**Hand-over after the visit to a medical rental firm**

They rent therapy equipment to clinics and care homes, a few weeks at each. They want a wheeled arm trainer: a jointed arm on a height-adjustable stand. It carries the weight of a weak arm while the seated patient does the moving, and the movements steer games on the clinic's computer. We plan 200 a year.

**Patients**
- Limb up to 5 kg, support adjustable. Left and right arms on one machine, changed over with one hand key at most.
- Shoulder 900 to 1,250 mm above the floor and up to 250 mm either side of the chair's middle. Height changes under power at about 15 mm/s.
- Upper arm 240 to 300 mm; elbow to palm 290 to 380 mm.
- Shoulder swing 130° in all and 40° up and down; elbow 105°; forearm rotation 70° each way. These angles and the grip pressure go to the computer.

**Loads**
- A patient leans on the forearm support with 200 N on a level floor; the machine must stay up.
- A spastic push of 150 N on the grip.

**Surroundings**
- The patient sits with his back to the stand. The chairs leave a tunnel 400 mm wide and 220 mm high under the seat.
- One person rolls it through a 900 mm door. At most 95 kg.
- 230 V, 240 W. Their mains leads have C13 plugs, their data leads USB type B.
- IEC 60601-1, including stability: 5° slope in use, 10° when moved, and a sideways push of 15% of its weight.
- Wiped with disinfectant after every patient, knocked in vans, set up by staff who have never seen it.

We are a mid-sized equipment maker with machining, sheet metal, welding, printing and assembly in house. Regular suppliers do castings, forgings, plastic and rubber moulding, forming, extrusion, springs, sewing, coating and circuit boards.

# The design

**What settles the design**

Two loads matter. The limb, 5 kg or 49 N, must float. The lean, 200 N on the forearm support, must neither tip nor break anything. With the arm straight, that support stands 519 mm from the shoulder's upright axis, so the lean puts 200 × 0.519 = 104 N m on that axis.

**1. Springs carry the limb**

Motors would need gearing and brakes beside a weak arm, and the patient is meant to do the moving. A counterweight would have to balance 31 N m; on a 150 mm tail that is 31 / (9.81 × 0.15) = 21 kg at shoulder height. Springs do it with little mass, so only the lift has a motor.

**2. A parallelogram for the upper arm**

With a single hinged bar, the limb's moment would change as the elbow bends: 49 N at 503 mm is 25 N m with the arm straight. Two bars 82 mm apart keep the elbow's axis upright. The shoulder then sees 49 × 0.31 = 15 N m wherever the forearm points, plus the linkage.

- A 2 mm cord runs from the lower bar round a pulley on the upper pivot to two springs in a case on the upper bar.
- With the cord's end 124 mm out, the springs are pressed about 73 mm at 5.9 N/mm. That is 431 N in the cord, on an effective arm of 70.5 mm: 30.4 N m, within 2% of the 31 N m wanted.
- A knob moves the cord's end between 48 and 124 mm, which sets the support from 13 to about 30 N m.
- The forearm has its own spring, set from 5.3 to 12.4 N m. The limb at its cuff asks 49 × 0.142 = 7.0 N m on top of the empty 5.3.
- The cord carries at most about 590 N, and spliced it bears 3.6 kN, 6.1 times as much; the forearm's cord bears 6 times its pull. IEC 60601-1 asks up to 8 where a support part wears, so both cords must be stronger or the arm get catches.

**3. Fitting the patient**

- The upper arm telescopes from 218 to 308 mm between its pivots, in steps of 10; the elbow's upright axis lies 22 mm further out. Starting at 220, it would miss the shortest arm by 2 mm. To clear the elbow link at 218, the collars on the outer bars' ends are bevelled: 2 mm below on both, and 6 mm above on the lower one. Aluminium 7075 bars slide in 28 mm stainless tubes, with a plunger on each bar.
- The grip moves 66 mm by a clamped slide and 24 mm by slots in the forearm plate, so it stands 310 to 400 mm from the elbow. Any nearer, it would hit the forearm bar as it turns.
- For the other limb, the boom slides across, the swivel locks in a second hole and the cuffs turn end for end. Only the elbow takes a key, a 6 mm hex for its M8 foot screws. An M4 lock screw and an M8 stop would ask for 3 and 4 mm keys too, so the lock is an M8 cap screw and the stop an M12 set screw. The stop ends inside the housing, and the key passes the sensor beside it.

**4. Upright axes**

The boom's swivel runs in two 20 × 42 × 12 angular-contact bearings 41 mm apart. With link and arm in line, the lean gives 200 × 0.664 = 133 N m there, or 3.2 kN per bearing. The shoulder swing has the same bearings side by side and is the harder case; whether they bear 104 N m has to be worked out.

**5. Boom and head**

The boom runs on two profile rails over 460 mm, locked every 20 mm. With the 145 mm link turned to either side, the shoulder's axis covers 750 mm. Brushes close the slot in the covers, so the boom's neck is only 30 mm deep. With the arm forward, the lean puts 200 × 0.91 = 182 N m on it; at the harness hole its section modulus is about 3,150 mm³, which gives 58 MPa. S235 yields at 235 MPa, but the arm's own weight, the hole's edge and the welds have yet to be added.

**6. A column with two moving stages**

One moving tube with 400 mm of stroke and 150 mm of overlap would be about 550 mm long. It would stand some 130 mm higher when lowered, and the arm would need a longer post to reach a low shoulder. Two stages of 200 mm need tubes of only 388 to 420 mm.

- Chains make both stages move alike, so the spindle bears twice the load. The whole machine with limb and lean comes to 1,072 N; I rate the lift at 1,200 N. The glides' friction under the overhanging arm has still to be worked out.
- Torque on Tr16 × 4 at 35% efficiency: 2,400 × 0.004 / (2π × 0.35) = 4.4 N m. The worm motor gives 5 N m at 112 rpm, which lifts at 14.9 mm/s. Worm and spindle lock themselves.
- Acetal pads and discs leave 0.5 mm of play across each stage. Extrusions of this size can scatter by more, so both must come in graded thicknesses.
- Fully lowered, the head leaves 25 mm for fingers.

**7. A base that goes under the chair**

Wide front legs would be steadier but would not enter the tunnel. The base is a T with a slim nose. The front castor stems stand 146 mm apart, just enough for the castors to swivel past each other; the rear ones are 1,010 mm apart. The steel belongs at the back: two 20 mm ribs lie behind the rear castors, and the nose is an open ladder with 5 mm ribs.

Close to the worst pose, with the arm held level, the resultant lies (823 × 232 − 200 × 740) / 1,023 = 42 mm inside the line through the stems. Castors trailing inward take 24 mm of that.

**8. Electrics and cables**

A 24 V, 240 W medical supply feeds the lift. The stop button, the hold-to-run keys and the end switches work without the controller. Six magnetic sensors read the angles, and air squeezed from the grip's sleeve reads the pressure. USB is isolated. The leads have slack loops at the moving joints.

**Making 200 a year**

- Covers: vacuum-formed ABS, 3 mm, with draft and round corners; openings are routed.
- Base, boom and column plates: laser-cut steel, welded where needed. Rail seats are milled after welding.
- Column tubes: aluminium extrusions with screw ports in the corners, so the ends only need tapping.
- Arm: mostly milled and turned aluminium, 7075 where stress or wear is high; jigs drill the repeated holes.
- Shafts: turned from tempered stainless 420.
- Collars, cuff saddle and the shoulder swing's cap: sintered nylon. Glides, the other black caps and thrust rings: turned acetal.
- Cuffs: coated fabric and foam, removable for cleaning.
- Bought: castors, motor, spindle, chains, rails, bearings, plungers, supply, handset.

**Assembly and service**

1. Weld the base and fit the castors.
2. Build the column outward from its middle plate, bolt it on and lower the cover over it.
3. Fit head frame, rails, tray and boom.
4. Hang the swivel, build shoulder and upper arm onto it, then add elbow and forearm. Swivel, elbow and forearm come ready from the bench.
5. Reeve the cords with the arm raised and the least support set; trim them at their terminals.
6. Fit the sensors and cuffs, zero the angles, try every switch, then close the shells.

The rear shell comes off by four screws, which opens the electrics.

**Check against the brief**

The model that follows still lacks the changes asked for above and below, chiefly the shorter grip, the stays with their switches, the straps with buckles and the hand clamps; all must be made before its release.

- Limb of 5 kg: by calculation 30.4 of the 31 N m wanted at the shoulder, and 12.4 N m at the forearm; balance to be tested. The knob is then at its end and soft springs would give less still, so stiffer ones are needed.
- Both arms on one machine: met. One key: met, 6 mm for all the elbow's screws that are turned.
- Shoulder height: met, 874 to 1,274 mm at the cuff's middle. Sideways: met, 290 mm; the axis reaches 375 mm, and the cuffs lie 85 mm inboard of it. Speed: 14.9 mm/s, met if friction leaves the motor within its 5 N m.
- Upper arm: met, 240 to 330 mm from the shoulder's upright axis to the elbow's. Elbow to palm: **missed** at the short end, 310 instead of 290 mm. To turn clear of the forearm bar 20 mm further in, the grip must be shortened and its cradle kept narrow for longer. The slide must be shortened too, to let the cranked bar in; by how much is still open for all three.
- Movements: met, 150°, 45° each way, 120° and 80° each way. With the upper arm set to 218 to 238 mm between its pivots and much support, the elbow may lose up to 10° of its extension, which leaves 110°. Angles and grip pressure are reported.
- Lean of 200 N: it asks more than the springs give, so the arm sinks onto its lower stops. The machine stays up on a level floor by calculation, tipping at an estimated 220 N with the arm held level. If the limb's 49 N come on top, which the firm must tell us, it tips there and the stays must hold it. That is to be tested, as is the strength of stops, pivots and bearings. On a 5° slope the full lean can tip it, which the stays named below must prevent.
- Grip push of 150 N: 150 × 0.088 m on 168 mm³ gives 79 MPa in the grip's cradle, which yields at about 190; the rest is to be tested. The push can also tip the machine, as 56 N on the raised head does, so the stays must hold it too.
- Chair tunnel: met, nose under 320 mm wide and 188 mm high.
- Door: met, about 800 mm deep with the arm along the head. Nothing locks it there, so a coated strap of 1.8 m with a buckle comes with the machine. Drawn tight round the boom and the forearm bar, it holds the arm back against its stops for moving.
- Mass: under the 95 kg so far. My budget was 73 kg; the pieces add up to about 84 kg. To be weighed with stays and clamps on.
- Supply and leads: met at rated load. The lift takes 24 V × 8 A = 192 W, which leaves 48 W for the supply's losses. At the current limit of 9.4 A only 14 W remain, so that limit must come down. The rear shell has a C14 inlet and a USB type B socket. Electrical safety to IEC 60601-1 is to be tested.
- Slopes: estimated 7.6° in use and 12° when moved; to be tested.
- Push of 15% of the weight, 123 N: **missed**. Rearward on the raised head, about 56 N tips it. That is the price of weight at the rear, and signs won't hold it up. Each leg needs a fold-out stay with feet beside the chair and behind the castors, for this push from any side; its reach has to be worked out within the 11 kg left and, folded, the 900 mm door. Until both are out, switches must keep the lift still and the angles from the computer, as a patient may start at the height the last one left.
- Wiping and transport: the bearings of swivel, shoulder swing and elbow are sealed, and the cuffs' fabric is coated. Their foam pads are bare and must be closed-cell or covered. The hook-and-loop straps don't wipe clean and have to be washed or changed, so wiping is **missed** there. Coated webbing with buckles must replace them. The forearm cuff's two straps lie 2 mm apart, too close for the buckles' frames; widths, spacing and free ends have to be worked out. The rest is to be tested, as is the set-up by new staff.

Other weak spots:
- Nothing ties the two bar locks together, so staff must count holes; these must be numbered, or the plungers linked.
- The spring axes have no lock; the arm must be let up by hand before the limb comes out. Each needs a hand clamp, for 30.4 − 13 = 17 N m at the shoulder and 12.4 − 5.3 = 7.1 N m at the forearm, or the arm can fly up into a face. Where and how they grip has to be worked out.
- The support knob needs 61 turns from end to end; it must get a steeper thread that still holds.
- Fully raised, the column's play lets the head rock by 0.5/149 + 0.5/157 = 0.0065 rad either way; the graded pads and discs must reduce it.

design.py (build123d, millimetres) builds the pieces and their assembly, and ends with product, the parts list, where each made piece names the folder of its shop programs. Its other words: bodies: what moves as one, the first standing still; joins: how the copies of a body hold; joints: a tree, each at 0 in the pose drawn; stops: copies that meet at the end of a range; loops: pins that close a linkage; couples: gears, screws, belts and cables; springs: their two ends; cables: drawn only; order: each copy with the way it comes from, and how far; show: about six seconds of the product at work; bends: pressed aside as the other moves; carries: the load of its use; yearly: how many are made in a year; spec: the ratings, loads, sizes and flows of such a product; drives: what moves each axis; tools: tool points with their payload; unit: two parts of one bought reducer or screw. Part 1 of 6:

FILE: design.py
"""Upper-limb rehabilitation trainer: a spring-balanced six-axis arm on a mobile lifting column."""
import functools
import itertools
import math

from build123d import *

# The arm stands set for a left limb. For a right one it is let up to its stops, the boom is slid across, the swivel locked in its second hole and the swing stop slid round.
# Each cuff is turned end for end with its plate, which knurled screws hold, and the cranked bar goes into the slide's other end. Only the elbow takes a key:
# it hangs on its slackened foot screws while it is turned onto the second dowel holes, and its stop is backed out and run into the other groove.

UP, DOWN, RIGHT, LEFT, REAR, FRONT = (0, 0, 1), (0, 0, -1), (1, 0, 0), (-1, 0, 0), (0, 1, 0), (0, -1, 0)
PITCH = {2: 0.4, 3: 0.5, 4: 0.7, 5: 0.8, 6: 1, 8: 1.25, 10: 1.5, 12: 1.75}
CLEAR = {2: 2.4, 3: 3.4, 4: 4.5, 5: 5.5, 6: 6.6, 8: 9}
LEAD, TIGHT, SNUG = 0.5, 0.02, 0.01  # lead-in of seats and shaft ends; what the hole for a pressed pin and for a pressed bearing is made under


def pm(a, about=0):
    return about - a, about + a


def spots(x, y, z):
    """Every point of a pattern; each coordinate is one number or several."""
    return list(itertools.product(*(v if isinstance(v, (tuple, list)) else (v,) for v in (x, y, z))))


def polar(r, angle, z=0):
    return r * math.cos(math.radians(angle)), r * math.sin(math.radians(angle)), z


def both(half):
    """An outline that is symmetric in x, from its right half."""
    return half + [(-p[0], *p[1:]) for p in reversed(half)]


# ---------------------------------------------------------------- pose
STAGE_OUT = 54  # each column stage, of its stroke
SIDE_SET = 90
SWING = -55  # heading of the upper arm
ARM_DROP = 3
ELBOW_FLEX = 35
FOREARM_DROP = 2

# ---------------------------------------------------------------- base
WALL, DRAFT = 3, 3  # formed covers
COVER_Z, COVER_H = 94, 94
LEG_PLAN = [(60, -8), (100, -8), (160, 52, 60), (579, 52, 86), (579, 226, 86), (60, 226)]
LEG_TIP, LEG_H, LEG_SLOPE, LEG_BEVEL, LEG_BLEND = 495, 43, 3.7, 22, 10
NOSE_PLAN = both([(98, -494, 42), (153, 0, 900), (160, 255, 50)])
SKIRT_PLAN = both([NOSE_PLAN[0], (158, 44, 30), (600, 44), (600, 300)])  # the nose's upright hem runs out into the legs
NOSE_SIDE = [(-508, -40), (-508, -2), (-448, 70, 110), (-130, COVER_H, 2500), (280, COVER_H), (280, -40)]
NOSE_LEAN, NOSE_SKIRT, FORM_FOOT = 22, 14, -15
BASE_Z, BASE_T = 100, 12
BASE_TOP = BASE_Z + BASE_T
LEG_CASTOR, NOSE_CASTOR, CASTOR_SWEEP = (505, 130), (73, -460), 72  # the nose pair stand two sweeps apart, so that they swivel past each other
# The frame is the arm's counterweight: its nose is light, and its heavy ribs lie behind the rear castors.
LEG_RIB_T, LEG_RIB_Y = 20, 180  # two stand side by side
LEG_RIB = both([(505, 0), (505, 17, 4), (131, 41, 10), (119, 69, 6)])
NOSE_RIB_T, NOSE_RIB_AT, NOSE_RIB_SPLAY, RIB_LAND = 5, (118, -79), 5.5, 9  # each passes a front corner of the column's foot plate
NOSE_RIB = [(-352, 0), (220, 0), (220, 30, 6), (0, 38, 300), (-352, 22, 6)]  # from that corner


def beside_rib(y, by):
    """The point of the base plate at y that lies so far outboard of the right nose rib's middle."""
    return NOSE_RIB_AT[0] + (y - NOSE_RIB_AT[1]) * math.tan(math.radians(NOSE_RIB_SPLAY)) + by, y


LEG_BAR, LEG_BAR_END, BASE_TAIL = (112, 218), 564, 244  # the plate's front and rear edge in the legs, its ends, and its rear edge behind the column
BASE_PLAN = both([(90, -478, 18), (*beside_rib(LEG_BAR[0], RIB_LAND), 20), (LEG_BAR_END, LEG_BAR[0], 18), (LEG_BAR_END, LEG_BAR[1], 78), (125, LEG_BAR[1], 10), (115, BASE_TAIL, 10)])
BASE_WINDOWS = [[beside_rib(y, -RIB_LAND) for y in span] for span in ((-441, -316), (-284, NOSE_RIB_AT[1]))] + [[(62, -46), (62, 56)]]  # their right corners
CASTORS = [((side * x, y), trail) for side, (x, y), trail in ((-1, LEG_CASTOR, -133), (1, LEG_CASTOR, -160), (-1, NOSE_CASTOR, 122), (1, NOSE_CASTOR, 122))]  # stem, trail
WHEEL_D, WHEEL_HUB, CASTOR_W, CASTOR_TRAIL, CASTOR_STEM = 75, 62, 68, 24, 15
COVER_POSTS = [(-60, 100), (60, 100), (0, -300)]
BOSS_ROD = 28
COVER_POST_H = COVER_Z + COVER_H - WALL - BASE_TOP

# ---------------------------------------------------------------- column
OUTER, MIDDLE, INNER = (178, 150), (160, 132), (142, 114)
OUTER_L, MIDDLE_L, INNER_L = 388, 404, 420  # fully lowered, the head leaves 25 for fingers above the collars
TUBE_WALL, TUBE_R, PORT_IN, PORT_BOSS = 4, 9, 7, 4.5
STAGE_STROKE, STAGE_GAP, PLATE_T, TOP_T, COLLAR_T = 200, 5, 8, 10, 5
OUTER_Z = BASE_TOP + PLATE_T
MIDDLE_Z = OUTER_Z + PLATE_T + STAGE_OUT
INNER_Z = OUTER_Z + 24 + 2 * STAGE_OUT
TOP_Z = INNER_Z + INNER_L
GLIDE_PLAY = 0.5  # across each stage, at its pads and at its discs; it takes the scatter of the extrusions and their anodising
PAD_D, PAD_T, PAD_STUD, PAD_Z, PAD_IN = 20, STAGE_GAP - GLIDE_PLAY / 2, 10, 18, 22
DISC_D, DISC_Z, TONGUE_L, COLLAR_PLAY = 16, -13, 25, 1
COLUMN_BOLTS = spots(pm(99), pm(45), 0)
SPINDLE_X, SPINDLE_D, SPINDLE_LEAD = -30, 16, 4  # Tr16 x 4
NUT_TUBE, NUT_TUBE_L, NUT_HEAD, NUT_BODY, NUT_SEAT = (32, 5), 372, 12, 28, 24  # its length above the middle plate, through which it is let
NUT_KEY = (4.2, 2)  # the hole in the nut's side in which a set screw keys it against turning and lifting
GEARBOX_W, GEARBOX_H, GEAR_HUB, HUB_TOP, JOURNAL_L = 62, 44, 52, -12.05, 28
MOTOR_SCREWS = [polar(25, a) for a in (0, 90, 180, 270)]
# The end switches ride on the head and see the nut's flange 2 before each stop. The nut sinks past them as the column rises, so the lower one ends the way up.
LOWERED_SWITCH, RAISED_SWITCH = -GEAR_HUB - 2, -GEAR_HUB - NUT_HEAD - STAGE_STROKE + 2
STRIP_SCREWS, END_SWITCHES = (-14, -32), (LOWERED_SWITCH, RAISED_SWITCH)
NUT_FLANGE, END_SWITCH_GAP = 36, 1.1  # the flange stays in their range as the head shifts in its guides
END_SWITCH_Y = -NUT_FLANGE / 2 - END_SWITCH_GAP
MAST_X, MAST_T, CHAIN_Y, CHAIN_R = 19, 10, -17, 17  # chain 06B on 11 teeth
AXLE_L, AXLE_WASHER, T_NUT = 16, (10.5, 28, 4), (12, 18, 7)  # ISO 7379 12x16; DIN 6340; DIN 508: slot, foot, height of foot and of tongue
AXLE_X = MAST_X + AXLE_WASHER[2]
CHAIN_X = AXLE_X + AXLE_L / 2
SPROCKET_Z, TENSION = (25.4, 402.6), 3  # each chain is 43 pitches long; the upper axle's slot takes up their slack
ROD_X, ROD_D, ANCHOR_L = CHAIN_X + 14, 14, 76
ROD_L = PLATE_T + STAGE_STROKE
HEAD_BOLTS = spots(pm(46), pm(16), 0)
MOTOR_LEAD_HOLE = (-46, -42)

# ---------------------------------------------------------------- head; shell outlines are x and the height above the neck
NECK_Z = TOP_Z - 2
SHIELD = both([(83, -60), (83, 31, 50), (441, 176, 230), (441, 460)])
RIM_Y, RIM_TOP = 435, 487
YOKE = both([(83, -60), (83, 100, 800), (174, RIM_Y, 305), (520, RIM_Y), (520, 520)])
RIM = both([(456, -100), (456, RIM_TOP)])
BAND = both([(83, -60), (83, 31, 50), (441, 176, 230), (441, RIM_Y), (454, RIM_Y, 4), (454, 486, 4)])
CHEEK_DEPTH, YOKE_DEPTH, YOKE_TILT = 75, 76.5, 1.3
SHIELD_R, CREASE_R, RIM_R, BAND_RISE, BAND_W, LAP, REAR_EDGE = 32, 16, 38, 4.5, 16, 8, 2
SIDE_TRAVEL = 230  # each way; with the offset link the shoulder's axis covers 750
SLOT_RUN, SLOT_Y, SLOT_SAW, SLOT_W = SIDE_TRAVEL + 35, 504, 80, 34  # the boom's slot, cut with a side cutter
BRUSH_W, BRUSH_T, BRUSH_AT = 28, 1.5, 43.5  # the strips that close it
NECK_SCREW_X, NECK_SEAT = 43, 76
FOOT_Z, FOOT_T, FOOT_HALF, NECK_SCREW_UP = TOP_Z + TOP_T, 12, 73.6, 4.5
NECK_SCREW_Y = FOOT_Z + NECK_SCREW_UP - NECK_Z
POST, BEAM, FRAME_WALL, FRAME_R, BEAM_L, BEAM_TOP = (60, 80), (100, 50), 6, 7, 760, 1075
BEAM_Z = BEAM_TOP - BEAM[1] / 2
RAIL_Y, RAIL_W, RAIL_L, RAIL_HOLES = 30, 20, 700, tuple(range(-330, 331, 60))  # size 20 profile rail
SEAT_CUT = 0.5  # the seats of rails and blocks are milled after welding
RAIL_Z = BEAM_TOP - SEAT_CUT
BLOCK_X, BLOCK_L, BLOCK_W, BLOCK_H, BUFFER_D = 80, 77, 44, 30, 25
BUFFER_X = SIDE_TRAVEL + BLOCK_X + BLOCK_L / 2 + math.sqrt((BUFFER_D / 2) ** 2 - (RAIL_Y - BLOCK_W / 2) ** 2)
BLOCK_SCREWS = [(x + u, y + v, 0) for x, y, _ in spots(pm(BLOCK_X), pm(RAIL_Y), 0) for u, v, _ in spots(pm(18), pm(16), 0)]
SIDE_SWITCH_X, REAR_SCREW_X, SIDE_STEP = 130, 340, 20
TRAY_Z, TRAY_T = 925, 3
TRAY_SCREWS, TRAY_BOSSES, EARTH = spots(pm(15), pm(70), 0), spots(pm(270), 65, 0), (-250, -50)
SUPPLY_X, SUPPLY, SUPPLY_SCREWS, TERMINALS = -135, (199, 98, 38), spots(pm(60), pm(25), 0), (92, 20)
BOARD_X, BOARD, BOARD_T, BOARD_STAND = 150, (140, 100), 1.6, 10
BOARD_SCREWS = spots((0, *pm(BOARD[0] / 2 - 5)), pm(BOARD[1] / 2 - 5), 0)
BOSS_L = CHEEK_DEPTH - WALL - POST[1] / 2 - TRAY_T
INLET, STOP_BUTTON, HAND_SOCKET, USB = (335, 240), (-375, 315), (-325, 315), (-335, 245)  # on the rear shell, clear of the moving harness
INLET_SIZE, HANDSET, HANDSET_SIZE, HANDSET_PLATE_T, HANDSET_MAGNET = (48, 28), (-255, 300), (50, 130, 22), 1.5, (20, 3)

# ---------------------------------------------------------------- boom
CARRIAGE_Z, BOOM_FOOT_Z = RAIL_Z + BLOCK_H - SEAT_CUT, 1157
CLAMP_X, DOG, FLAG_Y, FLAG_L, BOND, HARNESS_HOLE = 44, (5.5, 5), -55, 240, (-45, 47), 22
BOOM_Z, BOOM_W, BOOM_T, BACK_T, BOOM_BEND = BOOM_FOOT_Z + PLATE_T, 60, 3, 5, 7
BACK_BEND = BOOM_BEND + BOOM_T - BACK_T
BOOM_TOP, REACH = 1338, 390
BOOM_BACK = [(30, BOOM_Z), (30, 1209), (-215, BOOM_TOP), (-REACH + 36, BOOM_TOP)]
BOOM_BELLY = [(-30, BOOM_Z), (-30, 1181), (-222, BOOM_TOP - BOOM_W), (-REACH + 31, BOOM_TOP - BOOM_W)]
TAIL_END, TAIL_SCREWS, CABLE_OUT = 138, spots(pm(18), (48, 128), 0), 67  # behind the swivel's axis

# ---------------------------------------------------------------- A1 swivel and A2 shoulder swing
MAIN_BEARING = (20, 42, 12)  # 7004
TIP_Z, TIP_H, TIP_D, INDEX_T, INDEX_R, SWIVEL_STOP_R = 1263, 55, 60, 10, 43, 28
TIP_SCREWS = [polar(25.5, a) for a in (45, 135, 225, 315)]
COVER_D, COVER_BORE, COVER_L, COVER_FLOOR, CAP_BORE, CAP_RECESS = 70, 62, 43, 9, 38, 2
LINK_Z, LINK_T, LINK_L, HUB_D, BOSS_D, LINK_W = 1222, 29, 145, 74, 84, 44
LINK_TOP, SWING_BEARING_Z, LOCKNUT_T = LINK_Z + LINK_T, LINK_Z - 4, 6
SWING_IN, SWING_OUT, SWING_STOP_R = 130, 20, 34  # degrees across the body and backward, from the offset link's heading
SWING_RANGE = (-SWING_IN - SWING, SWING_OUT - SWING)
POST_D, FLANGE_D, FLANGE_T, FLANGE_TOP, FLANGE_RECESS = 44, 86, 11, LINK_Z - 3, 4
CLEVIS_TOP, CLEVIS_H, CLEVIS_W, CHEEK_T = 1138, 45, 46, 10
CLEVIS_SCREWS, CLEVIS_DOWELS, CHEEK_DOWELS = (pm(15), (CLEVIS_TOP - 20, CLEVIS_TOP - 36)), spots(pm(16), 0, 0), (CLEVIS_TOP - 4.5, CLEVIS_TOP - 38)
CLEVIS_WAY, COVER_LEAD_Z, PLUG_HOLE, PLUG_WAY = CLEVIS_TOP - 12, COVER_FLOOR + 4.5, 8, (9, 5)  # every way for a sensor lead passes its JST SH plug
PLUNGER_STROKE, STOP_PIN = 7, 8
SWING_GROOVE, SWING_STOP_ARC, SWING_DOWEL, SWING_DOWEL_AT = 5, 50, (5, 10), 15  # its depth; degrees from the stop's middle to the plunger and to each dowel
SWING_STOP_AT = SWING_OUT + SWING_STOP_ARC
SWING_DOWELS = [polar(SWING_STOP_R, a) for a in pm(SWING_DOWEL_AT)]
BEVEL = 1.5  # round the offset link and the elbow
SPIGOT_L, RING_CORD = 4, 1.5  # caps and covers plug in on O-rings

# ---------------------------------------------------------------- A3 parallelogram
PIVOT_Z, BAR_GAP, UPPER_ARM, SHORTEST_ARM, ELEVATION = 943, 82, 308, 218, 45
PIVOT_D, PIVOT_BEARING, RACE_L, THRUST_D, PIVOT_WASHER = 8, (12, 16, 10), 12.5, 19, (5.3, 15, 2)  # HK 1210 on an inner ring IR 8x12x12.5
PIVOT_PLAY, THRUST_PLAY = 0.5, 0.2  # between a bar's eye and each cheek; at each thrust ring, less what the inner rings are narrow
DRAW, PIN_FLAT = 0.8, 3.3  # a pin is so much shorter than what it clamps, whose rings may each be 0.12 narrow; the sensor pin's flat from its axis
RACE_OUT = RACE_L - CHEEK_T - PIVOT_PLAY
FORK_R, FORK_W, FORK_L, FORK_SOCKET, FORK_SET = 18, 35, 44, 23, 34
FORK_BACK = FORK_W / 2 + 4  # the face of its boss
CLEVIS_Y = (-FORK_W / 2 - PIVOT_PLAY, FORK_BACK + RACE_L + PIVOT_PLAY)  # the cord's pulley runs behind the upper fork
CLEVIS_GAP = CLEVIS_Y[1] - CLEVIS_Y[0]
STOP_R, STOP_STUD, STOP_L = BAR_GAP / 2 * math.cos(math.radians(ELEVATION)) - FORK_R, 16, FORK_BACK - CLEVIS_Y[0] + PIVOT_PLAY
STOP_HEAD, STOP_SEAT, STOP_GRIP, STOP_NOTCH, STOP_TURN = 28, 8, 0.05, (8.5, 4.5), 20  # the notch's width and its floor behind the axis; its slope is the cord's with the arm down
BAR_D, BAR_BORE, INNER_BAR_D, BAR_END, INNER_BAR_L, EYE_L, EYE_W = 28, 24, 21.9, 184, 194, 27, 15
BAR_BUSH, SLIPPER_SEAT, SLIPPER_L = (22, BAR_BORE, 12), 16, 12  # the inner bar runs on plastic at both ends
CLAMP_L, CLAMP_LIP = 36, 2
CLAMP_MID = BAR_END - CLAMP_L / 2
# One hand bears the forearm while the other parks both plungers, slides the elbow and lets them in again, with as many holes showing on each bar.
INDEX_X, INDEX_SEAT, INDEX_PIN, INDEX_STEP, INDEX_STROKE = 158, 21, 6, 10, 5  # both bars lock at the same steps
CORD_D, CORD_Y, PULLEY_R, NEEDLE_BEARING = 2, 31, 16, (5, 9, 9)  # the whole cord runs in one plane; HK 0509
THIMBLE, THIMBLE_PIN = (8, 3.2), 4
TERMINAL_D, TERMINAL_L, TERMINAL_PIN, TERMINAL_GAP = 13, 27, 22, 5  # its two screws take up 5 of the cord or let out 3
TERMINAL_SCREWS, TERMINAL_LOCK = spots(0, pm(3.5), 0), (-4.5, 0, 0)  # a set screw in the case's nose locks the upper one
# The cord's lever sets the support of the level arm from 13 N m, the empty linkage at its shortest, to 31 N m, with 5 kg at the forearm cuff.
LEVER, LEVER_ENDS, LEVER_Z = 108, (48, 124), -10  # the cord's end lies under the bar's axis, which evens the balance
GUIDE, GUIDE_Z, GUIDE_X, GUIDE_WEB = (20, 2), -7, (45, 170), 4
SLIDER_L, SLIDER_PIN, SLIDER_KEY, SLIDER_THREAD = 30, 7, 24, 12
SETTING_D, SETTING_L, KNOB_D, KNOB_L, KNOB_NECK, KNOB_GROOVE = 8, 130, 25, 28, 14, 5.5
KNOB_X = GUIDE_X[1] + GUIDE_WEB
KNOB_THREAD = LEVER_ENDS[0] - SLIDER_PIN + SLIDER_L - SLIDER_THREAD + SETTING_L - KNOB_X  # the screw's head, sunk in the knob, ends the slider's travel
CASE_X, CASE_SLOPE, CASE_L, CASE, CASE_WALL = 109, 17, 207, (65, 30), 1.5  # its nose clears clevis and post until the stop's sleeve is half squeezed
NOSE_L, CAP_L, SPRING_Y, SPINE_END, SPINE_T, TIE_Z, CROSSHEAD_L = 4, 2, 17.5, 90, 8, 9.5, 38
POST_SCREW_X, POST_SCREW_Z, POST_W, POST_STEPS = 57, 6, 25, ((25, 33), (41, 30), (80, 27))  # each step's top and depth
POST_DOWELS, POST_DOWEL, POST_DOWEL_IN = pm(6, POST_SCREW_X), (4, 12), 5.5  # they take the cord's pull and its moment
# Rate and free length make the cord's pull grow with its span, so that the support follows the cosine of the elevation within 5 N at the elbow.
UPPER_SPRING = dict(wire=3.5, outer=26.4, active_coils=21, free_length=184, fitted_length=116)
CROSSHEAD_X = NOSE_L + UPPER_SPRING["fitted_length"]
ARM_OFFSET, CUFF_R, CUFF_T, CUFF_PAD, STRAP_T = 85, 51, 2, 6, 2
UPPER_CUFF_X, UPPER_CUFF_R, UPPER_CUFF_L, UPPER_STRAP_W, CUFF_TRAVEL = 189, CUFF_R, 76, 50, 30
# Only a narrow saddle is stiff. The cuff is drawn closed on an arm of 270 round; its strap lets it out to 350 with 100 of hook and loop left.
SHELL_T, SHELL_ARC, SADDLE_PAD = 3.5, 60, 3
STRAP_SEAM, BINDING_W, BINDING_T = 0.6, 8, 1  # the upper strap is two bands side by side; a tape binds each edge of a cuff
CUFF_SEAT, CUFF_PLATE_T, CUFF_SLOT_Y, CUFF_WING, UPPER_CUFF_SCREWS = -12, 6, 52, (5, 7), (160, 184)
CUFF_PLATE_SCREWS = spots(pm(11, CLAMP_MID), -CUFF_SLOT_Y, CUFF_SEAT)

# ---------------------------------------------------------------- A4 elbow and A5 forearm elevation
SLOT = EYE_W + 2 * PIVOT_PLAY
BAR_SECTION = (24, SLOT + 2 * CHEEK_T)  # elbow link and upright
FOOT_PILOT, FOOT_DOWEL_Y, FOOT_SINK = (8.4, 12, 10), 12, 8.5
FOOT_LOCK_Z = 25  # a screw bears here on the foot screw's plain shank
ELBOW_BEARING = (15, 32, 9)  # 7002
ELBOW_AHEAD, ELBOW_DOWN, ELBOW_D, ELBOW_SPLIT, ELBOW_TOP, ELBOW_FLOOR, ARM_UNDER, ELBOW_LAP = 22, 134, 60, 19, 38, 8, 9, 42
ELBOW_SEAT, YOKE_SET_Z = ELBOW_FLOOR + 2 * ELBOW_BEARING[2], 30.5
ELBOW_HOLE, ELBOW_RELIEF, ELBOW_FLANGE, ELBOW_LIFT = 20, (22, 1.5), (22, 2), 0.5  # the shaft's flange runs so far under the housing's floor
ELBOW_RANGE, ELBOW_STOP_R, ELBOW_DOG, ELBOW_POD_AT = 120, 25, (5.5, 4.3), 35
UPRIGHT_X, UPRIGHT_PIVOT, UPRIGHT_TOP, FOREARM_ELEVATION, TONGUE_R = 31, 116, 108, 40, 10
LINK_SKEW, YOKE_SKEW = (math.degrees(math.atan2(x, ARM_OFFSET)) for x in (ELBOW_AHEAD, -UPRIGHT_X))  # of the elbow's two arms, with the limb straight
DOWN_STOP = (6, 0, -(TONGUE_R + 2.5 + 6 * math.sin(math.radians(FOREARM_ELEVATION))) / math.cos(math.radians(FOREARM_ELEVATION)))
FORE_BUFFER, FORE_BUFFER_Y, FORE_BUFFER_Z = (10, 10), 12, 42  # two on the bar meet the upright's face so high above the pivot, and give 6 degrees
# The anchor's travel sets the support of the level forearm from 5.3 N m, the empty cuff and grip, to 12.4 N m, with 5 kg in the cuff.
ANCHOR_LOW, ANCHOR_Z, ANCHOR_T, CORD_AHEAD, SETTING_X, SETTING_SINK, COLLAR_TOP = 30, 66, 12, 6, -4, 10, UPRIGHT_TOP - 13.7
ANCHOR_STOP = (-7, 0, ANCHOR_LOW - ANCHOR_T / 2 - 2.5)
FORE_CORD_D, FORE_PULLEY_X, FORE_PULLEY_R = 1.5, 58, 12
FORE_BAR, FORE_BAR_L, SPRING_SEAT, SPRING_BORE, PISTON_L, WINDOW = (34, 25), 274, 73, 22, 2.5, (201, 238)
PISTON_SKIRT, PISTON_SEAT = 10, -2
FORE_SPRING = dict(wire=2.7, outer=21.5, active_coils=31.5, free_length=248, fitted_length=149)
DRILL_POINT = 0.3  # of its diameter, at 118 degrees
PISTON_X = SPRING_SEAT + FORE_SPRING["fitted_length"]
BAR_CAP_SCREWS = [(0, -13, -8), (0, 13, 8)]

# ---------------------------------------------------------------- forearm and A6
CRADLE_X, CRADLE_L, CRADLE_T, CRADLE_BEND, EAR_W, EAR_TOP = 151, 120, 1.5, 40, 37, 61
FORE_PLATE_T, CRADLE_SCREWS = 6, spots((CRADLE_X, *pm(29, CRADLE_X)), 0, 0)
SADDLE_Z = -FORE_BAR[1] / 2
SLIDE_X, SLIDE_W, SLIDE_TOP, LID_T = (84, 203), 36, SADDLE_Z - FORE_PLATE_T, 3
CRANK_W, CRANK_T, CRANK_TOP, CRANK_LOW, CRANK_END = 20, 12, -35, -95, 409
TANG_W, TANG_END = 18, 220  # the part that slides is milled on both sides
CRANK_UNDER = [(223, CRANK_TOP - CRANK_T), (261, CRANK_LOW - CRANK_T)]  # the two ends of the slope's underside
GUARD_T, GUARD_GAP, GUARD_BEND, GUARD_START, GUARD_END = 1, 5, 18, 26, 345  # it starts so far down the slope
GUARD_SCREWS = [(285, 6.5, CRANK_LOW - CRANK_T), (335, -6.5, CRANK_LOW - CRANK_T)]  # on either side of the cable
SLIDE_BOTTOM = CRANK_TOP - CRANK_T - 0.1
LID_SCREWS = spots((92, 128, 195), pm(14), 0)
# Slide and cuff plate together set the grip 310 to 400 from the elbow's axis; any nearer, its top would meet the forearm bar as it turns.
SLIDE_MID, FORE_TRAVEL, FORE_CUFF_TRAVEL, FORE_DOG, FORE_GROOVE = sum(SLIDE_X) / 2, (-10, 56), 24, (4, 3), 2.5
FORE_PLATE_SCREWS = spots(pm(30, SLIDE_MID - FORE_CUFF_TRAVEL / 2), pm(13, ARM_OFFSET), 0)
NOTCH_ANGLE, STRAP_SLOT = 23, (8, 58)
FORE_CUFF_X, FORE_CUFF_L, FORE_CUFF_Z, FORE_STRAP_W, FORE_STRAP_ARC = 142, 116, 44, 38, 124
EAR_X = pm((CRADLE_L - EAR_W) / 2, CRADLE_X)
WRIST_BEARING = (10, 26, 8)  # 6000
WRIST_Z, WRIST_BLOCK, WRIST_SCREW_R, WRIST_LOCK_R, WRIST_RANGE, END_POST_T = -16, (24, 34, 48), 18.5, 46, 80, 10
HANDLE_T, HANDLE_W, HANDLE_BEND, HANDLE_DROP, HANDLE_KNEE, HANDLE_TAB = 6, 38, 9, 66, 302, 42
HANDLE_X, TIE_HOLES = CRANK_END - END_POST_T - 1.5, spots((325, 345, 365), pm(8), -HANDLE_DROP)  # for the ties of the grip's cable
WAIST_W, WAIST_START, WAIST_END, WAIST_R = 28, 5, 317, 4  # from beside the grip's screws over the cradle's knee, which so clears the forearm bar
GRIP_D, GRIP_L, GRIP_LEAN, GRIP_FOOT, GRIP_CORE, GRIP_AT, GRIP_SCREW_Y = 40, 165, 23, 14, 32, 23, 14  # a driver passes the cranked bar to these screws

# ---------------------------------------------------------------- sensor pods
POD_POST, POD_POST_R, POD_FLOOR, POD_CUP, POD_BAND, POD_LID, POD_BORE = 7, 14.5, 3, 10, 6, 8, 35
SENSOR_BOARD, SENSOR_SCREW_Y, MAGNET_T, HOLDER = (20, 25, 1), 9.5, 2.5, (11, 8.5)
MAGNET_OUT = POD_POST + POD_FLOOR - 2.7  # 1 mm from the chip


# ================================================================ sketches and features
def path(points, closed):
    """Lines through (x, y) or (x, y, corner radius)."""
    corners, stops = [Vector(p[0], p[1]) for p in points], []
    for k, p in enumerate(points):
        here = corners[k]
        if len(p) > 2 and p[2] > 0:
            a, b = (corners[k - 1] - here).normalized(), (corners[(k + 1) % len(points)] - here).normalized()
            half = math.radians(a.get_angle(b)) / 2
            run, rise = p[2] / math.tan(half), p[2] / math.sin(half) - p[2]
            stops.append((here + a * run, here + (a + b).normalized() * rise, here + b * run))
        else:
            stops.append((here,))
    edges = []
    for k, stop in enumerate(stops):
        if len(stop) == 3:
            edges.append(Edge.make_three_point_arc(*stop))
        after = stops[(k + 1) % len(stops)][0]
        if (closed or k < len(stops) - 1) and (after - stop[-1]).length > 1e-5:
            edges.append(Edge.make_line(stop[-1], after))
    return Wire(edges)


def outline(points, plane=Plane.XY):
    """A sketch through (x, y) or (x, y, corner radius)."""
    area = sum(a[0] * b[1] - a[1] * b[0] for a, b in zip(points, points[1:] + points[:1]))
    return plane * Face(path(points if area > 0 else points[::-1], True))


def oblong(xs, ys, r=0, plane=Plane.XY):
    return outline([(xs[0], ys[0], r), (xs[1], ys[0], r), (xs[1], ys[1], r), (xs[0], ys[1], r)], plane)


def disc(d, at=(0, 0), plane=Plane.XY):
    return plane * Pos(*at) * Face(Wire.make_circle(d / 2))


def section(points):
    """Half the section of a round piece, through (radius, z), (radius, z, chamfer) or (radius, z, 0, corner radius)."""
    out = []
    for k, p in enumerate(points):
        if len(p) == 3:
            here = Vector(p[0], p[1])
            for other in (points[k - 1], points[(k + 1) % len(points)]):
                out.append(tuple(here + (Vector(other[0], other[1]) - here).normalized() * p[2])[:2])
        else:
            out.append((p[0], p[1], *p[3:]))
    return outline(out, Plane.XZ)


def ring(bore, outside, z0, z1, lead=0):
    """Half the section of a plain ring; a bore of 0 gives a pin."""
    inner, outer = ((lead,) if lead and bore else ()), ((lead,) if lead else ())
    return section([(bore / 2, z0, *inner), (outside / 2, z0, *outer), (outside / 2, z1, *outer), (bore / 2, z1, *inner)])


def strip(points, t, radius, plane):
    """The edge of a bent strip: points run along one face, the metal lies to their left, radius is the inner one of each bend."""
    line = [Vector(*p) for p in points]
    normals = [Vector(-(b - a).Y, (b - a).X).normalized() for a, b in zip(line, line[1:])]
    near, far = [points[0]], [tuple(line[0] + normals[0] * t)[:2]]
    for p, a, b in zip(line[1:], normals, normals[1:]):
        leftward = a.cross(b).Z > 0
        near.append((p.X, p.Y, radius + t * leftward))
        far.append((*tuple(p + (a + b) * (t / (1 + a.dot(b))))[:2], radius + t * (not leftward)))
    return outline(near + [points[-1], tuple(line[-1] + normals[-1] * t)[:2]] + far[::-1], plane)


def arc_slot(radius, width, start, end, z):
    with BuildSketch(Plane.XY.offset(z)) as slot:
        SlotArc(Edge.make_circle(radius, start_angle=start, end_angle=end), width)
    return slot.sketch


def level(z):
    return Plane.XY.offset(z)


def flank(y):
    """The x-z plane at y; it extrudes towards the front."""
    return Plane.XZ.offset(-y)


def across(x):
    """The y-z plane at x; it extrudes to the right."""
    return Plane.YZ.offset(x)


def seats(way, points, shift=(0, 0, 0)):
    """Places on a face that looks along way, for holes and for what goes into them."""
    return [Plane(Vector(*p) + Vector(*shift), z_dir=way).location for p in points]


def facing(way, points, shift=(0, 0, 0)):
    return Locations(*seats(way, points, shift))


class Bore(BasePartObject):
    """A hole down from each location, with a lead-in or a counterbore (diameter, depth)."""

    def __init__(self, d, depth, lead=0, head=None):
        mouth = [(head[0] / 2, 0), (head[0] / 2, -head[1]), (d / 2, -head[1])] if head else [(d / 2 + lead, 0), (d / 2, -lead)][:2 if lead else 1]
        super().__init__(Solid.revolve(section([(0, 0), *mouth, (d / 2, -depth), (0, -depth)]), 360, Axis.Z), mode=Mode.SUBTRACT)


class Countersunk(Bore):
    def __init__(self, m, depth):
        super().__init__(CLEAR[m], depth, lead=(2.24 * m - CLEAR[m]) / 2)


class Tapped(Bore):
    """A blind thread with its tap drill two pitches deeper."""

    def __init__(self, m, depth, pitch=None):
        pitch = pitch or PITCH[m]
        super().__init__(round(m - pitch + 0.01, 1), depth + 2 * pitch, head=(m, depth))


def inset(face, by):
    return Face(face.outer_wire().offset_2d(-by, kind=Kind.INTERSECTION)) if by else face


def drafted(face, z0, z1, angle, neutral=0):
    """A prism from z0 to z1 whose walls lean in; it has the face's outline at the neutral height."""
    with BuildPart() as prism:
        extrude(Pos(0, 0, z0) * face, z1 - z0, dir=UP)
        draft([f for f in prism.faces() if abs(f.normal_at().Z) < 0.1], level(neutral), angle)
    return prism.part


def rim_edges(builder, z):
    """The outer edges of the face at this height."""
    return builder.faces().filter_by(Plane.XY).filter_by_position(Axis.Z, *pm(0.01, z))[0].outer_wire().edges()


def top_edges(builder):
    return builder.faces().sort_by(Axis.Z)[-1].edges()


# ================================================================ base
@functools.cache
def base_form(t):
    """The solid shape of the base cover, t under its skin."""
    def rim(edge):
        return edge.center().X > 100 and edge.bounding_box().size.Z < 0.1 and edge.center().Z > -65

    with BuildPart() as leg:
        add(drafted(inset(outline(LEG_PLAN), t), -110, -t, 2 * DRAFT, -LEG_BEVEL))
        chamfer(top_edges(leg).filter_by(rim), LEG_BEVEL - 0.6 * t)
        fillet(leg.edges().filter_by(rim), 7 - t)
    wing = (Pos(LEG_TIP, 0, LEG_H) * Rot(0, LEG_SLOPE, 0) * Pos(-LEG_TIP, 0, 0) * leg.part).split(level(FORM_FOOT))
    with BuildPart() as form:
        add(drafted(inset(outline(NOSE_PLAN), t / math.cos(math.radians(NOSE_LEAN))), FORM_FOOT, COVER_H + 10, NOSE_LEAN, NOSE_SKIRT))
        extrude(Plane.YZ * inset(outline(NOSE_SIDE), t), 220, both=True, mode=Mode.INTERSECT)
        crown = [e for f in form.faces() if f.normal_at().Z > 0.5 for e in f.edges()]
        fillet([e for e in crown if sum(e.is_same(other) for other in crown) == 1], 8 - t)
        add([wing, wing.mirror(Plane.YZ)])
        fillet(form.edges(Select.NEW).filter_by(lambda e: e.center().Z > FORM_FOOT + 0.1), LEG_BLEND + t)
        add(drafted(inset(outline(SKIRT_PLAN), t), -30, COVER_H + 10, DRAFT, NOSE_SKIRT), mode=Mode.INTERSECT)
    return form.part


def make_base_cover():
    skin, room = base_form(0), base_form(WALL)
    with BuildPart() as cover:
        add(skin)
        add(room, mode=Mode.SUBTRACT)
        split(bisect_by=Plane.XY)
        extrude(oblong(pm(OUTER[0] / 2 + 2), pm(OUTER[1] / 2 + 2), TUBE_R + 2, level(COVER_H)), -2 * WALL, mode=Mode.SUBTRACT)
    return cover.part


def make_column_bezel():
    with BuildPart() as bezel:
        extrude(oblong(pm(OUTER[0] / 2 + 6), pm(OUTER[1] / 2 + 6), TUBE_R + 6), WALL)
        extrude(oblong(pm(OUTER[0] / 2 + 0.8), pm(OUTER[1] / 2 + 0.8), TUBE_R + 0.8), WALL, mode=Mode.SUBTRACT)
    return bezel.part


def make_boss(length):
    """Bonded inside a cover."""
    with BuildPart() as boss:
        revolve(ring(0, BOSS_ROD, 0, length), Axis.Z)
        with facing(DOWN, [(0, 0, 0)]):
            Bore(3.8, 20)
    return boss.part


def make_cover_post():
    return make_boss(COVER_POST_H)


NOSE_SLOPE = math.degrees(math.atan2(NOSE_SIDE[3][1] - NOSE_SIDE[2][1], NOSE_SIDE[3][0] - NOSE_SIDE[2][0]))
NOSE_POST_H = COVER_POST_H - (NOSE_SIDE[3][0] - COVER_POSTS[2][1]) * math.tan(math.radians(NOSE_SLOPE)) - 0.05


def make_nose_post():
    blank = make_boss(COVER_POST_H)
    with BuildPart() as post:
        add(blank)
        split(bisect_by=Plane(Pos(0, 0, NOSE_POST_H) * Rot(NOSE_SLOPE, 0, 0)), keep=Keep.BOTTOM)
    return post.part

def make_base_plate():
    with BuildPart() as plate:
        extrude(outline(BASE_PLAN), BASE_T)
        for corners in BASE_WINDOWS:
            extrude(outline(both([(*corner, 15) for corner in corners])), BASE_T, mode=Mode.SUBTRACT)
        with facing(UP, [stem for stem, _ in CASTORS], (0, 0, BASE_T)):
            Bore(12, BASE_T)  # M12 castor stems
        with facing(UP, COLUMN_BOLTS, (0, 0, BASE_T)):
            Bore(8, BASE_T)  # M8
        with facing(UP, COVER_POSTS, (0, 0, BASE_T)):
            Bore(CLEAR[5], BASE_T)
    return plate.part


def make_leg_rib():
    with BuildPart() as rib:
        extrude(outline(LEG_RIB), LEG_RIB_T / 2, both=True)
    return rib.part


def make_nose_rib():
    with BuildPart() as rib:
        extrude(outline(NOSE_RIB), NOSE_RIB_T / 2, both=True)
    return rib.part


AXLE = (CASTOR_TRAIL, WHEEL_D / 2 - BASE_Z)


def make_castor():
    x, z = AXLE
    with BuildPart() as castor:
        extrude(disc(WHEEL_D + 17, AXLE, Plane.XZ), CASTOR_W / 2 + 1, both=True)  # hood
        split(bisect_by=level(z + 5))
        extrude(oblong((-19, x), pm(CASTOR_W / 2 - 4), 18, level(-7)), z + 22)
        extrude(disc(WHEEL_D + 3, AXLE, Plane.XZ), CASTOR_W, both=True, mode=Mode.SUBTRACT)
        extrude(disc(56, (0, z + 4), across(x + 15)), 40, mode=Mode.SUBTRACT)
        extrude(disc(40), -8)
        extrude(disc(12), CASTOR_STEM)
        extrude(outline([(-16, -8), (x + 10, -20), (x + 22, z - 8, 10), (-16, z - 8, 14)], Plane.XZ), 10, both=True)
        extrude(outline([(x, z + 2), (x + 46, z - 2, 3), (x + 46, z - 11, 3), (x, z - 8)], Plane.XZ), 12, both=True)  # pedal
        extrude(disc(2 * CASTOR_SWEEP), BASE_Z, both=True, mode=Mode.INTERSECT)
        for side in (1, -1):
            with facing((0, side, 0), [(x, 0, z)]):
                add(Solid.revolve(section([(0, 0), (8, 0), (8, 14), (WHEEL_HUB / 2, 14), (WHEEL_HUB / 2, CASTOR_W / 2 + 1, 0, 2), (0, CASTOR_W / 2 + 2)]), 360, Axis.Z))
    return castor.part


def make_castor_tyre():
    with BuildPart() as tyre:
        revolve(section([(WHEEL_HUB / 2, 14), (WHEEL_D / 2, 14, 0, 4), (WHEEL_D / 2, CASTOR_W / 2, 0, 4), (WHEEL_HUB / 2, CASTOR_W / 2)]), Axis.Z)
    return tyre.part


# ================================================================ column
def ports(size):
    return spots(pm(size[0] / 2 - PORT_IN), pm(size[1] / 2 - PORT_IN), 0)


def pad_seats(size, z=PAD_Z):
    """Two places on each face of a moving tube: its glide pads low down, the collar's discs above."""
    w, d = size[0] / 2, size[1] / 2
    return [seat for side in (1, -1) for seat in seats((side, 0, 0), spots(side * w, pm(d - PAD_IN), z)) + seats((0, side, 0), spots(pm(w - PAD_IN), side * d, z))]


def tube_section(size):
    """The extrusion, with a screw port in each corner."""
    w, d = size[0] / 2, size[1] / 2
    boss = PORT_IN + PORT_BOSS
    corner = [(w - TUBE_WALL, d - boss, 1), (w - boss, d - boss, PORT_BOSS), (w - boss, d - TUBE_WALL, 1)]
    with BuildSketch() as profile:
        add(oblong(pm(w), pm(d), TUBE_R))
        add(outline(both([(x, -y, r) for x, y, r in corner[::-1]] + corner)), mode=Mode.SUBTRACT)
        with Locations(*ports(size)):
            Circle(2.1, mode=Mode.SUBTRACT)
    return profile.face()


def make_tube(size, length, pads):
    with BuildPart() as tube:
        extrude(tube_section(size), length)
        with Locations(*seats(DOWN, ports(size)), *seats(UP, ports(size), (0, 0, length))):
            Bore(5, 16)  # M5
        if pads:
            with Locations(*pad_seats(size)):
                Bore(PAD_STUD, TUBE_WALL)
    return tube.part


def make_outer_tube():
    return make_tube(OUTER, OUTER_L, False)


def make_middle_tube():
    return make_tube(MIDDLE, MIDDLE_L, True)


def make_inner_tube():
    return make_tube(INNER, INNER_L, True)


def make_collar(size, guided):
    """Caps a tube. It clears both tubes; its four tongues carry the discs that guide the next one."""
    w, d = guided[0] / 2, guided[1] / 2
    with BuildPart() as collar:
        extrude(oblong(pm(size[0] / 2 + 0.5), pm(size[1] / 2 + 0.5), TUBE_R), COLLAR_T)
        fillet(top_edges(collar), 2)
        extrude(oblong(pm(w + STAGE_GAP - COLLAR_PLAY), pm(d - 10)), -TONGUE_L)
        extrude(oblong(pm(w - 10), pm(d + STAGE_GAP - COLLAR_PLAY)), -TONGUE_L)
        extrude(oblong(pm(w + COLLAR_PLAY), pm(d + COLLAR_PLAY), TUBE_R + COLLAR_PLAY), 30, both=True, mode=Mode.SUBTRACT)
        with Locations(*[seat * Pos(0, 0, STAGE_GAP) for seat in pad_seats(guided, DISC_Z)]):
            Bore(DISC_D - 0.08, STAGE_GAP)
        with facing(UP, ports(size), (0, 0, COLLAR_T)):
            Bore(CLEAR[5], COLLAR_T, head=(10, 3))
    return collar.part


def make_outer_collar():
    return make_collar(OUTER, MIDDLE)


def make_middle_collar():
    return make_collar(MIDDLE, INNER)


def make_glide_pad():
    with BuildPart() as pad:
        revolve(section([(0, -3.5), (PAD_STUD / 2 + 0.03, -3.5, LEAD), (PAD_STUD / 2 + 0.03, 0), (PAD_D / 2, 0), (PAD_D / 2, PAD_T, 1), (0, PAD_T)]), Axis.Z)
    return pad.part


def make_glide_disc():
    """Lies between the two tubes' walls."""
    with BuildPart() as glide:
        revolve(ring(0, DISC_D, 0, PAD_T, LEAD), Axis.Z)
    return glide.part


def make_foot_plate():
    with BuildPart() as plate:
        extrude(oblong(pm(110), pm(OUTER[1] / 2 + 4), 8), PLATE_T)
        with facing(DOWN, ports(OUTER)):
            Countersunk(5, PLATE_T)
        with facing(DOWN, [(ROD_X, CHAIN_Y + CHAIN_R, 0)]):
            Countersunk(8, PLATE_T)
        with facing(DOWN, COLUMN_BOLTS):
            Bore(CLEAR[8], PLATE_T)
    return plate.part


def make_middle_plate():
    with BuildPart() as plate:
        extrude(oblong(pm(MIDDLE[0] / 2 + 3), pm(MIDDLE[1] / 2 + 3), 17), PLATE_T)
        with facing(DOWN, ports(MIDDLE)):
            Countersunk(5, PLATE_T)
        with facing(DOWN, [(ROD_X, CHAIN_Y + CHAIN_R, 0)]):
            Bore(ROD_D + 2, PLATE_T)
        with facing(DOWN, [(SPINDLE_X, 0, 0)]):
            Bore(NUT_TUBE[0] + 0.2, PLATE_T)  # locates the nut tube
    return plate.part


def make_top_plate():
    with BuildPart() as plate:
        extrude(oblong(pm(INNER[0] / 2), pm(INNER[1] / 2), 5), TOP_T)
        with facing(UP, ports(INNER), (0, 0, TOP_T)):
            Countersunk(5, TOP_T)
        with facing(UP, MOTOR_SCREWS, (SPINDLE_X, 0, TOP_T)):
            Countersunk(6, TOP_T)
        with facing(UP, [(ROD_X, CHAIN_Y - CHAIN_R, TOP_T)]):
            Countersunk(8, TOP_T)
        with facing(DOWN, HEAD_BOLTS):
            Bore(8, TOP_T)  # M8
        with facing(DOWN, [MOTOR_LEAD_HOLE, (SPINDLE_X, 0)]):
            Bore(14, TOP_T)
    return plate.part


def make_nut_tube():
    bore, floor = NUT_TUBE[0] - 2 * NUT_TUBE[1], NUT_TUBE_L - NUT_BODY - 2
    with BuildPart() as tube:
        revolve(section([(bore / 2, -PLATE_T), (NUT_TUBE[0] / 2, -PLATE_T), (NUT_TUBE[0] / 2, NUT_TUBE_L), (NUT_SEAT / 2, NUT_TUBE_L, 0.3), (NUT_SEAT / 2, floor),
                         (bore / 2, floor - DRILL_POINT * (NUT_SEAT - bore))]), Axis.Z)
        with facing(LEFT, [(-NUT_TUBE[0] / 2, 0, NUT_TUBE_L - NUT_BODY / 2)]):
            Bore(4, 6)  # M4
    return tube.part


def make_chain_mast():
    """The lower axle carries the head and is screwed into the mast; the upper one has only the return chain, and stands on a T-nut in a slot."""
    top = SPROCKET_Z[1] + 20
    with BuildPart() as mast:
        extrude(outline([(-20, 0), (20, 0), (15, top, 6), (-15, top, 6)]), MAST_T)
        extrude(oblong(pm(T_NUT[0] / 2 + 0.1), pm(T_NUT[1] / 2 + TENSION + 1, SPROCKET_Z[1]), 1), MAST_T, mode=Mode.SUBTRACT)
        with facing(DOWN, [(0, SPROCKET_Z[0], 0)]):
            Bore(10, MAST_T)  # M10
    return mast.part


def make_tie_rod():
    with BuildPart() as rod:
        revolve(ring(0, ROD_D, 0, ROD_L), Axis.Z)
        with Locations(*seats(DOWN, [(0, 0, 0)]), *seats(UP, [(0, 0, ROD_L)])):
            Tapped(8, 17)
    return rod.part


JAW, JAW_PINS = CHAIN_X - ROD_X, (ANCHOR_L - 25, ANCHOR_L - 5)


def make_chain_anchor():
    """Each length of chain ends on the tongue with a connecting link."""
    (a, b), low, top = pm(2.6, JAW), JAW_PINS[0] - 4, JAW_PINS[1] + 4
    with BuildPart() as anchor:
        extrude(outline([(-7, 0), (10, 0), (10, ANCHOR_L), (-7, ANCHOR_L), (-7, top - 10, 2.1), (b, top - 10, 2.1), (b, top), (a, top), (a, low), (b, low),
                         (b, low + 10, 2.1), (-7, low + 10, 2.1)], Plane.XZ), 7, both=True)
        with facing(LEFT, spots(a, 0, JAW_PINS)):
            Bore(3.3, b - a + 0.1)
        with facing(DOWN, [(0, 0, 0)]):
            Bore(CLEAR[8], ANCHOR_L)
    return anchor.part


def make_switch_strip():
    with BuildPart() as strip_:
        extrude(oblong(pm(10), (END_SWITCHES[1] - 12, -4), 4), 3)
        with facing(DOWN, spots(0, STRIP_SCREWS, 0)):
            Bore(CLEAR[4], 3)
        with facing(DOWN, spots(0, END_SWITCHES, 0)):
            Bore(8, 3)  # M8 x 1
    return strip_.part


def make_gear_motor():
    with BuildPart() as case:
        extrude(oblong(pm(GEARBOX_W / 2), pm(GEARBOX_W / 2), 6), -GEARBOX_H)
        extrude(disc(26, (28, -23), across(-24)), 56)  # worm
        extrude(disc(42, (28, -23), across(GEARBOX_W / 2)), 54)
        revolve(section([(0, -GEARBOX_H), (14, -GEARBOX_H), (14, -34), (18, -34), (18, -12), (6, -12), (6, 0), (0, 0)]), Axis.Z, mode=Mode.SUBTRACT)
        with facing(UP, MOTOR_SCREWS):
            Bore(6, 12)
        with facing(FRONT, spots(0, -GEARBOX_W / 2, STRIP_SCREWS)):
            Bore(4, 9)
    return case.part


def spindle_end():
    """A 12 mm journal with a driving flat."""
    return disc(12) & oblong((-7, 4.5), pm(7))


def make_gear_motor_output():
    with BuildPart() as hub:
        revolve(section([(3.3, -GEAR_HUB), (13.95, -GEAR_HUB), (13.95, -33.95), (17.95, -33.95), (17.95, HUB_TOP), (3.3, HUB_TOP)]), Axis.Z)
        extrude(Pos(0, 0, -GEAR_HUB) * spindle_end(), JOURNAL_L + 2, dir=UP, mode=Mode.SUBTRACT)
    return hub.part


def make_spindle():
    end = -(NUT_HEAD + NUT_BODY + STAGE_STROKE)
    with BuildPart() as spindle:
        revolve(section([(0, 0), (SPINDLE_D / 2, 0), (SPINDLE_D / 2, end), (10.5, end), (10.5, end - 6, 1), (0, end - 6)]), Axis.Z)
        extrude(spindle_end(), JOURNAL_L, dir=UP)
        with facing(UP, [(0, 0, JOURNAL_L)]):
            Bore(6, 12)  # M6
    return spindle.part


def make_spindle_nut():
    with BuildPart() as nut:
        revolve(section([(SPINDLE_D / 2 + 0.2, -NUT_BODY), (NUT_SEAT / 2, -NUT_BODY, LEAD), (NUT_SEAT / 2, 0), (NUT_FLANGE / 2, 0), (NUT_FLANGE / 2, NUT_HEAD, LEAD), (SPINDLE_D / 2 + 0.2, NUT_HEAD)]), Axis.Z)
        with facing(LEFT, [(-NUT_SEAT / 2, 0, -NUT_BODY / 2)]):
            Bore(*NUT_KEY)
    return nut.part


def make_sprocket():
    tooth = [(-9, 13.7), (-3, 19.5), (3, 19.5), (9, 13.7)]
    with BuildPart() as sprocket:
        extrude(outline([polar(r, 360 / 11 * k + a)[:2] for k in range(11) for a, r in tooth], level(AXLE_L / 2 - 2.6)), 5.2)
        revolve(ring(12.05, 18, 0.1, 15.9), Axis.Z)
        with facing(UP, [(0, 0, 16)]):
            Bore(12.05, 16)
    return sprocket.part


def make_shoulder_screw():
    with BuildPart() as screw:
        revolve(section([(0, -16), (5, -16, LEAD), (5, 0), (6, 0), (6, AXLE_L), (9, AXLE_L), (9, AXLE_L + 9, LEAD), (0, AXLE_L + 9)]), Axis.Z)
        extrude(hexagon(6, AXLE_L + 9), -5, mode=Mode.SUBTRACT)
    return screw.part


def make_t_nut():
    """Its shoulders bear on z = 0."""
    slot, foot, h = T_NUT
    with BuildPart() as nut:
        extrude(oblong(pm(foot / 2), pm(foot / 2)), -h)
        extrude(oblong(pm(slot / 2 - 0.15), pm(foot / 2)), h)
        with facing(UP, [(0, 0, h)]):
            Bore(10, 2 * h)  # M10
    return nut.part


def make_proximity_switch():
    with BuildPart() as switch:
        revolve(section([(0, -22), (3, -22), (3, -19), (4, -19), (4, 0, LEAD), (0, 0)]), Axis.Z)
    return switch.part


# ================================================================ head
@functools.cache
def head_form(t, band):
    """The solid shape of a shell, t under its skin: the shield, the raised yoke with the rim, and the rear shell's lap band."""
    def free(top):
        return lambda edge: -50 < edge.center().Y < top

    with BuildPart() as shield:
        add(drafted(inset(outline(SHIELD), t), -20, CHEEK_DEPTH - t, DRAFT))
        fillet(top_edges(shield).filter_by(free(450)), SHIELD_R - t)
    with BuildPart() as rim:
        add(drafted(inset(outline(RIM), t), -40, YOKE_DEPTH - t, DRAFT, -40))
        fillet(top_edges(rim).filter_by(Axis.Y), RIM_R - t)
        fillet(rim.faces().sort_by(Axis.Y)[-1].edges().filter_by(lambda e: e.center().Z > -39), 7 - t)
    with BuildPart() as yoke:
        add(drafted(inset(outline(YOKE), t), -40, YOKE_DEPTH - t, DRAFT, -20))
        fillet(top_edges(yoke).filter_by(free(RIM_Y + 14)), CREASE_R - t)
        add(rim.part, mode=Mode.INTERSECT)
        fillet([e for e in yoke.edges() if abs(e.center().X) > 410 and -11 < e.center().Y - RIM_Y < 19 and e.bounding_box().size.Z > 5
                and e.bounding_box().size.Y < 17 and max(abs(v.X) for v in e.vertices()) > 430], 7 - t)
    with BuildPart() as form:
        add([shield.part, Rot(YOKE_TILT, 0, 0) * yoke.part])
    if not band:
        return form.part
    with BuildPart() as lap:
        add(drafted(inset(outline(BAND), t - BAND_RISE), -20, BAND_W - t, DRAFT))
        fillet(top_edges(lap).filter_by(free(500)), 6 - t)
        add(form.part)
    return lap.part


def make_shell(band, edge):
    skin, room = head_form(0, band), head_form(WALL, band)
    with BuildPart() as shell:
        add(skin)
        add(room, mode=Mode.SUBTRACT)
        extrude(oblong(pm(500), (0, 520), 0, level(edge)), 120, mode=Mode.INTERSECT)
        extrude(oblong(pm(SLOT_RUN + SLOT_SAW / 2), pm(SLOT_SAW / 2, SLOT_Y), SLOT_SAW / 2, level(SLOT_W / 2)), -40, mode=Mode.SUBTRACT)
        with facing(UP, spots(pm(NECK_SCREW_X), NECK_SCREW_Y, NECK_SEAT + 2)):
            Bore(CLEAR[5], 8, head=(12, 2))
    return shell.part


def make_front_shell():
    return make_shell(False, -LAP)


def make_rear_shell():
    blank = make_shell(True, -REAR_EDGE)
    with BuildPart() as shell:
        add(blank)
        with facing(UP, spots(pm(REAR_SCREW_X), BEAM_Z - NECK_Z, CHEEK_DEPTH)):
            Bore(CLEAR[5], WALL)
        with facing(UP, [STOP_BUTTON, USB, HAND_SOCKET], (0, 0, CHEEK_DEPTH)):
            Bore(22.5, WALL)  # 22 mm panel devices
        extrude(oblong(pm(INLET_SIZE[0] / 2, INLET[0]), pm(INLET_SIZE[1] / 2, INLET[1]), 2.2, level(CHEEK_DEPTH)), -WALL, mode=Mode.SUBTRACT)
    return shell.part
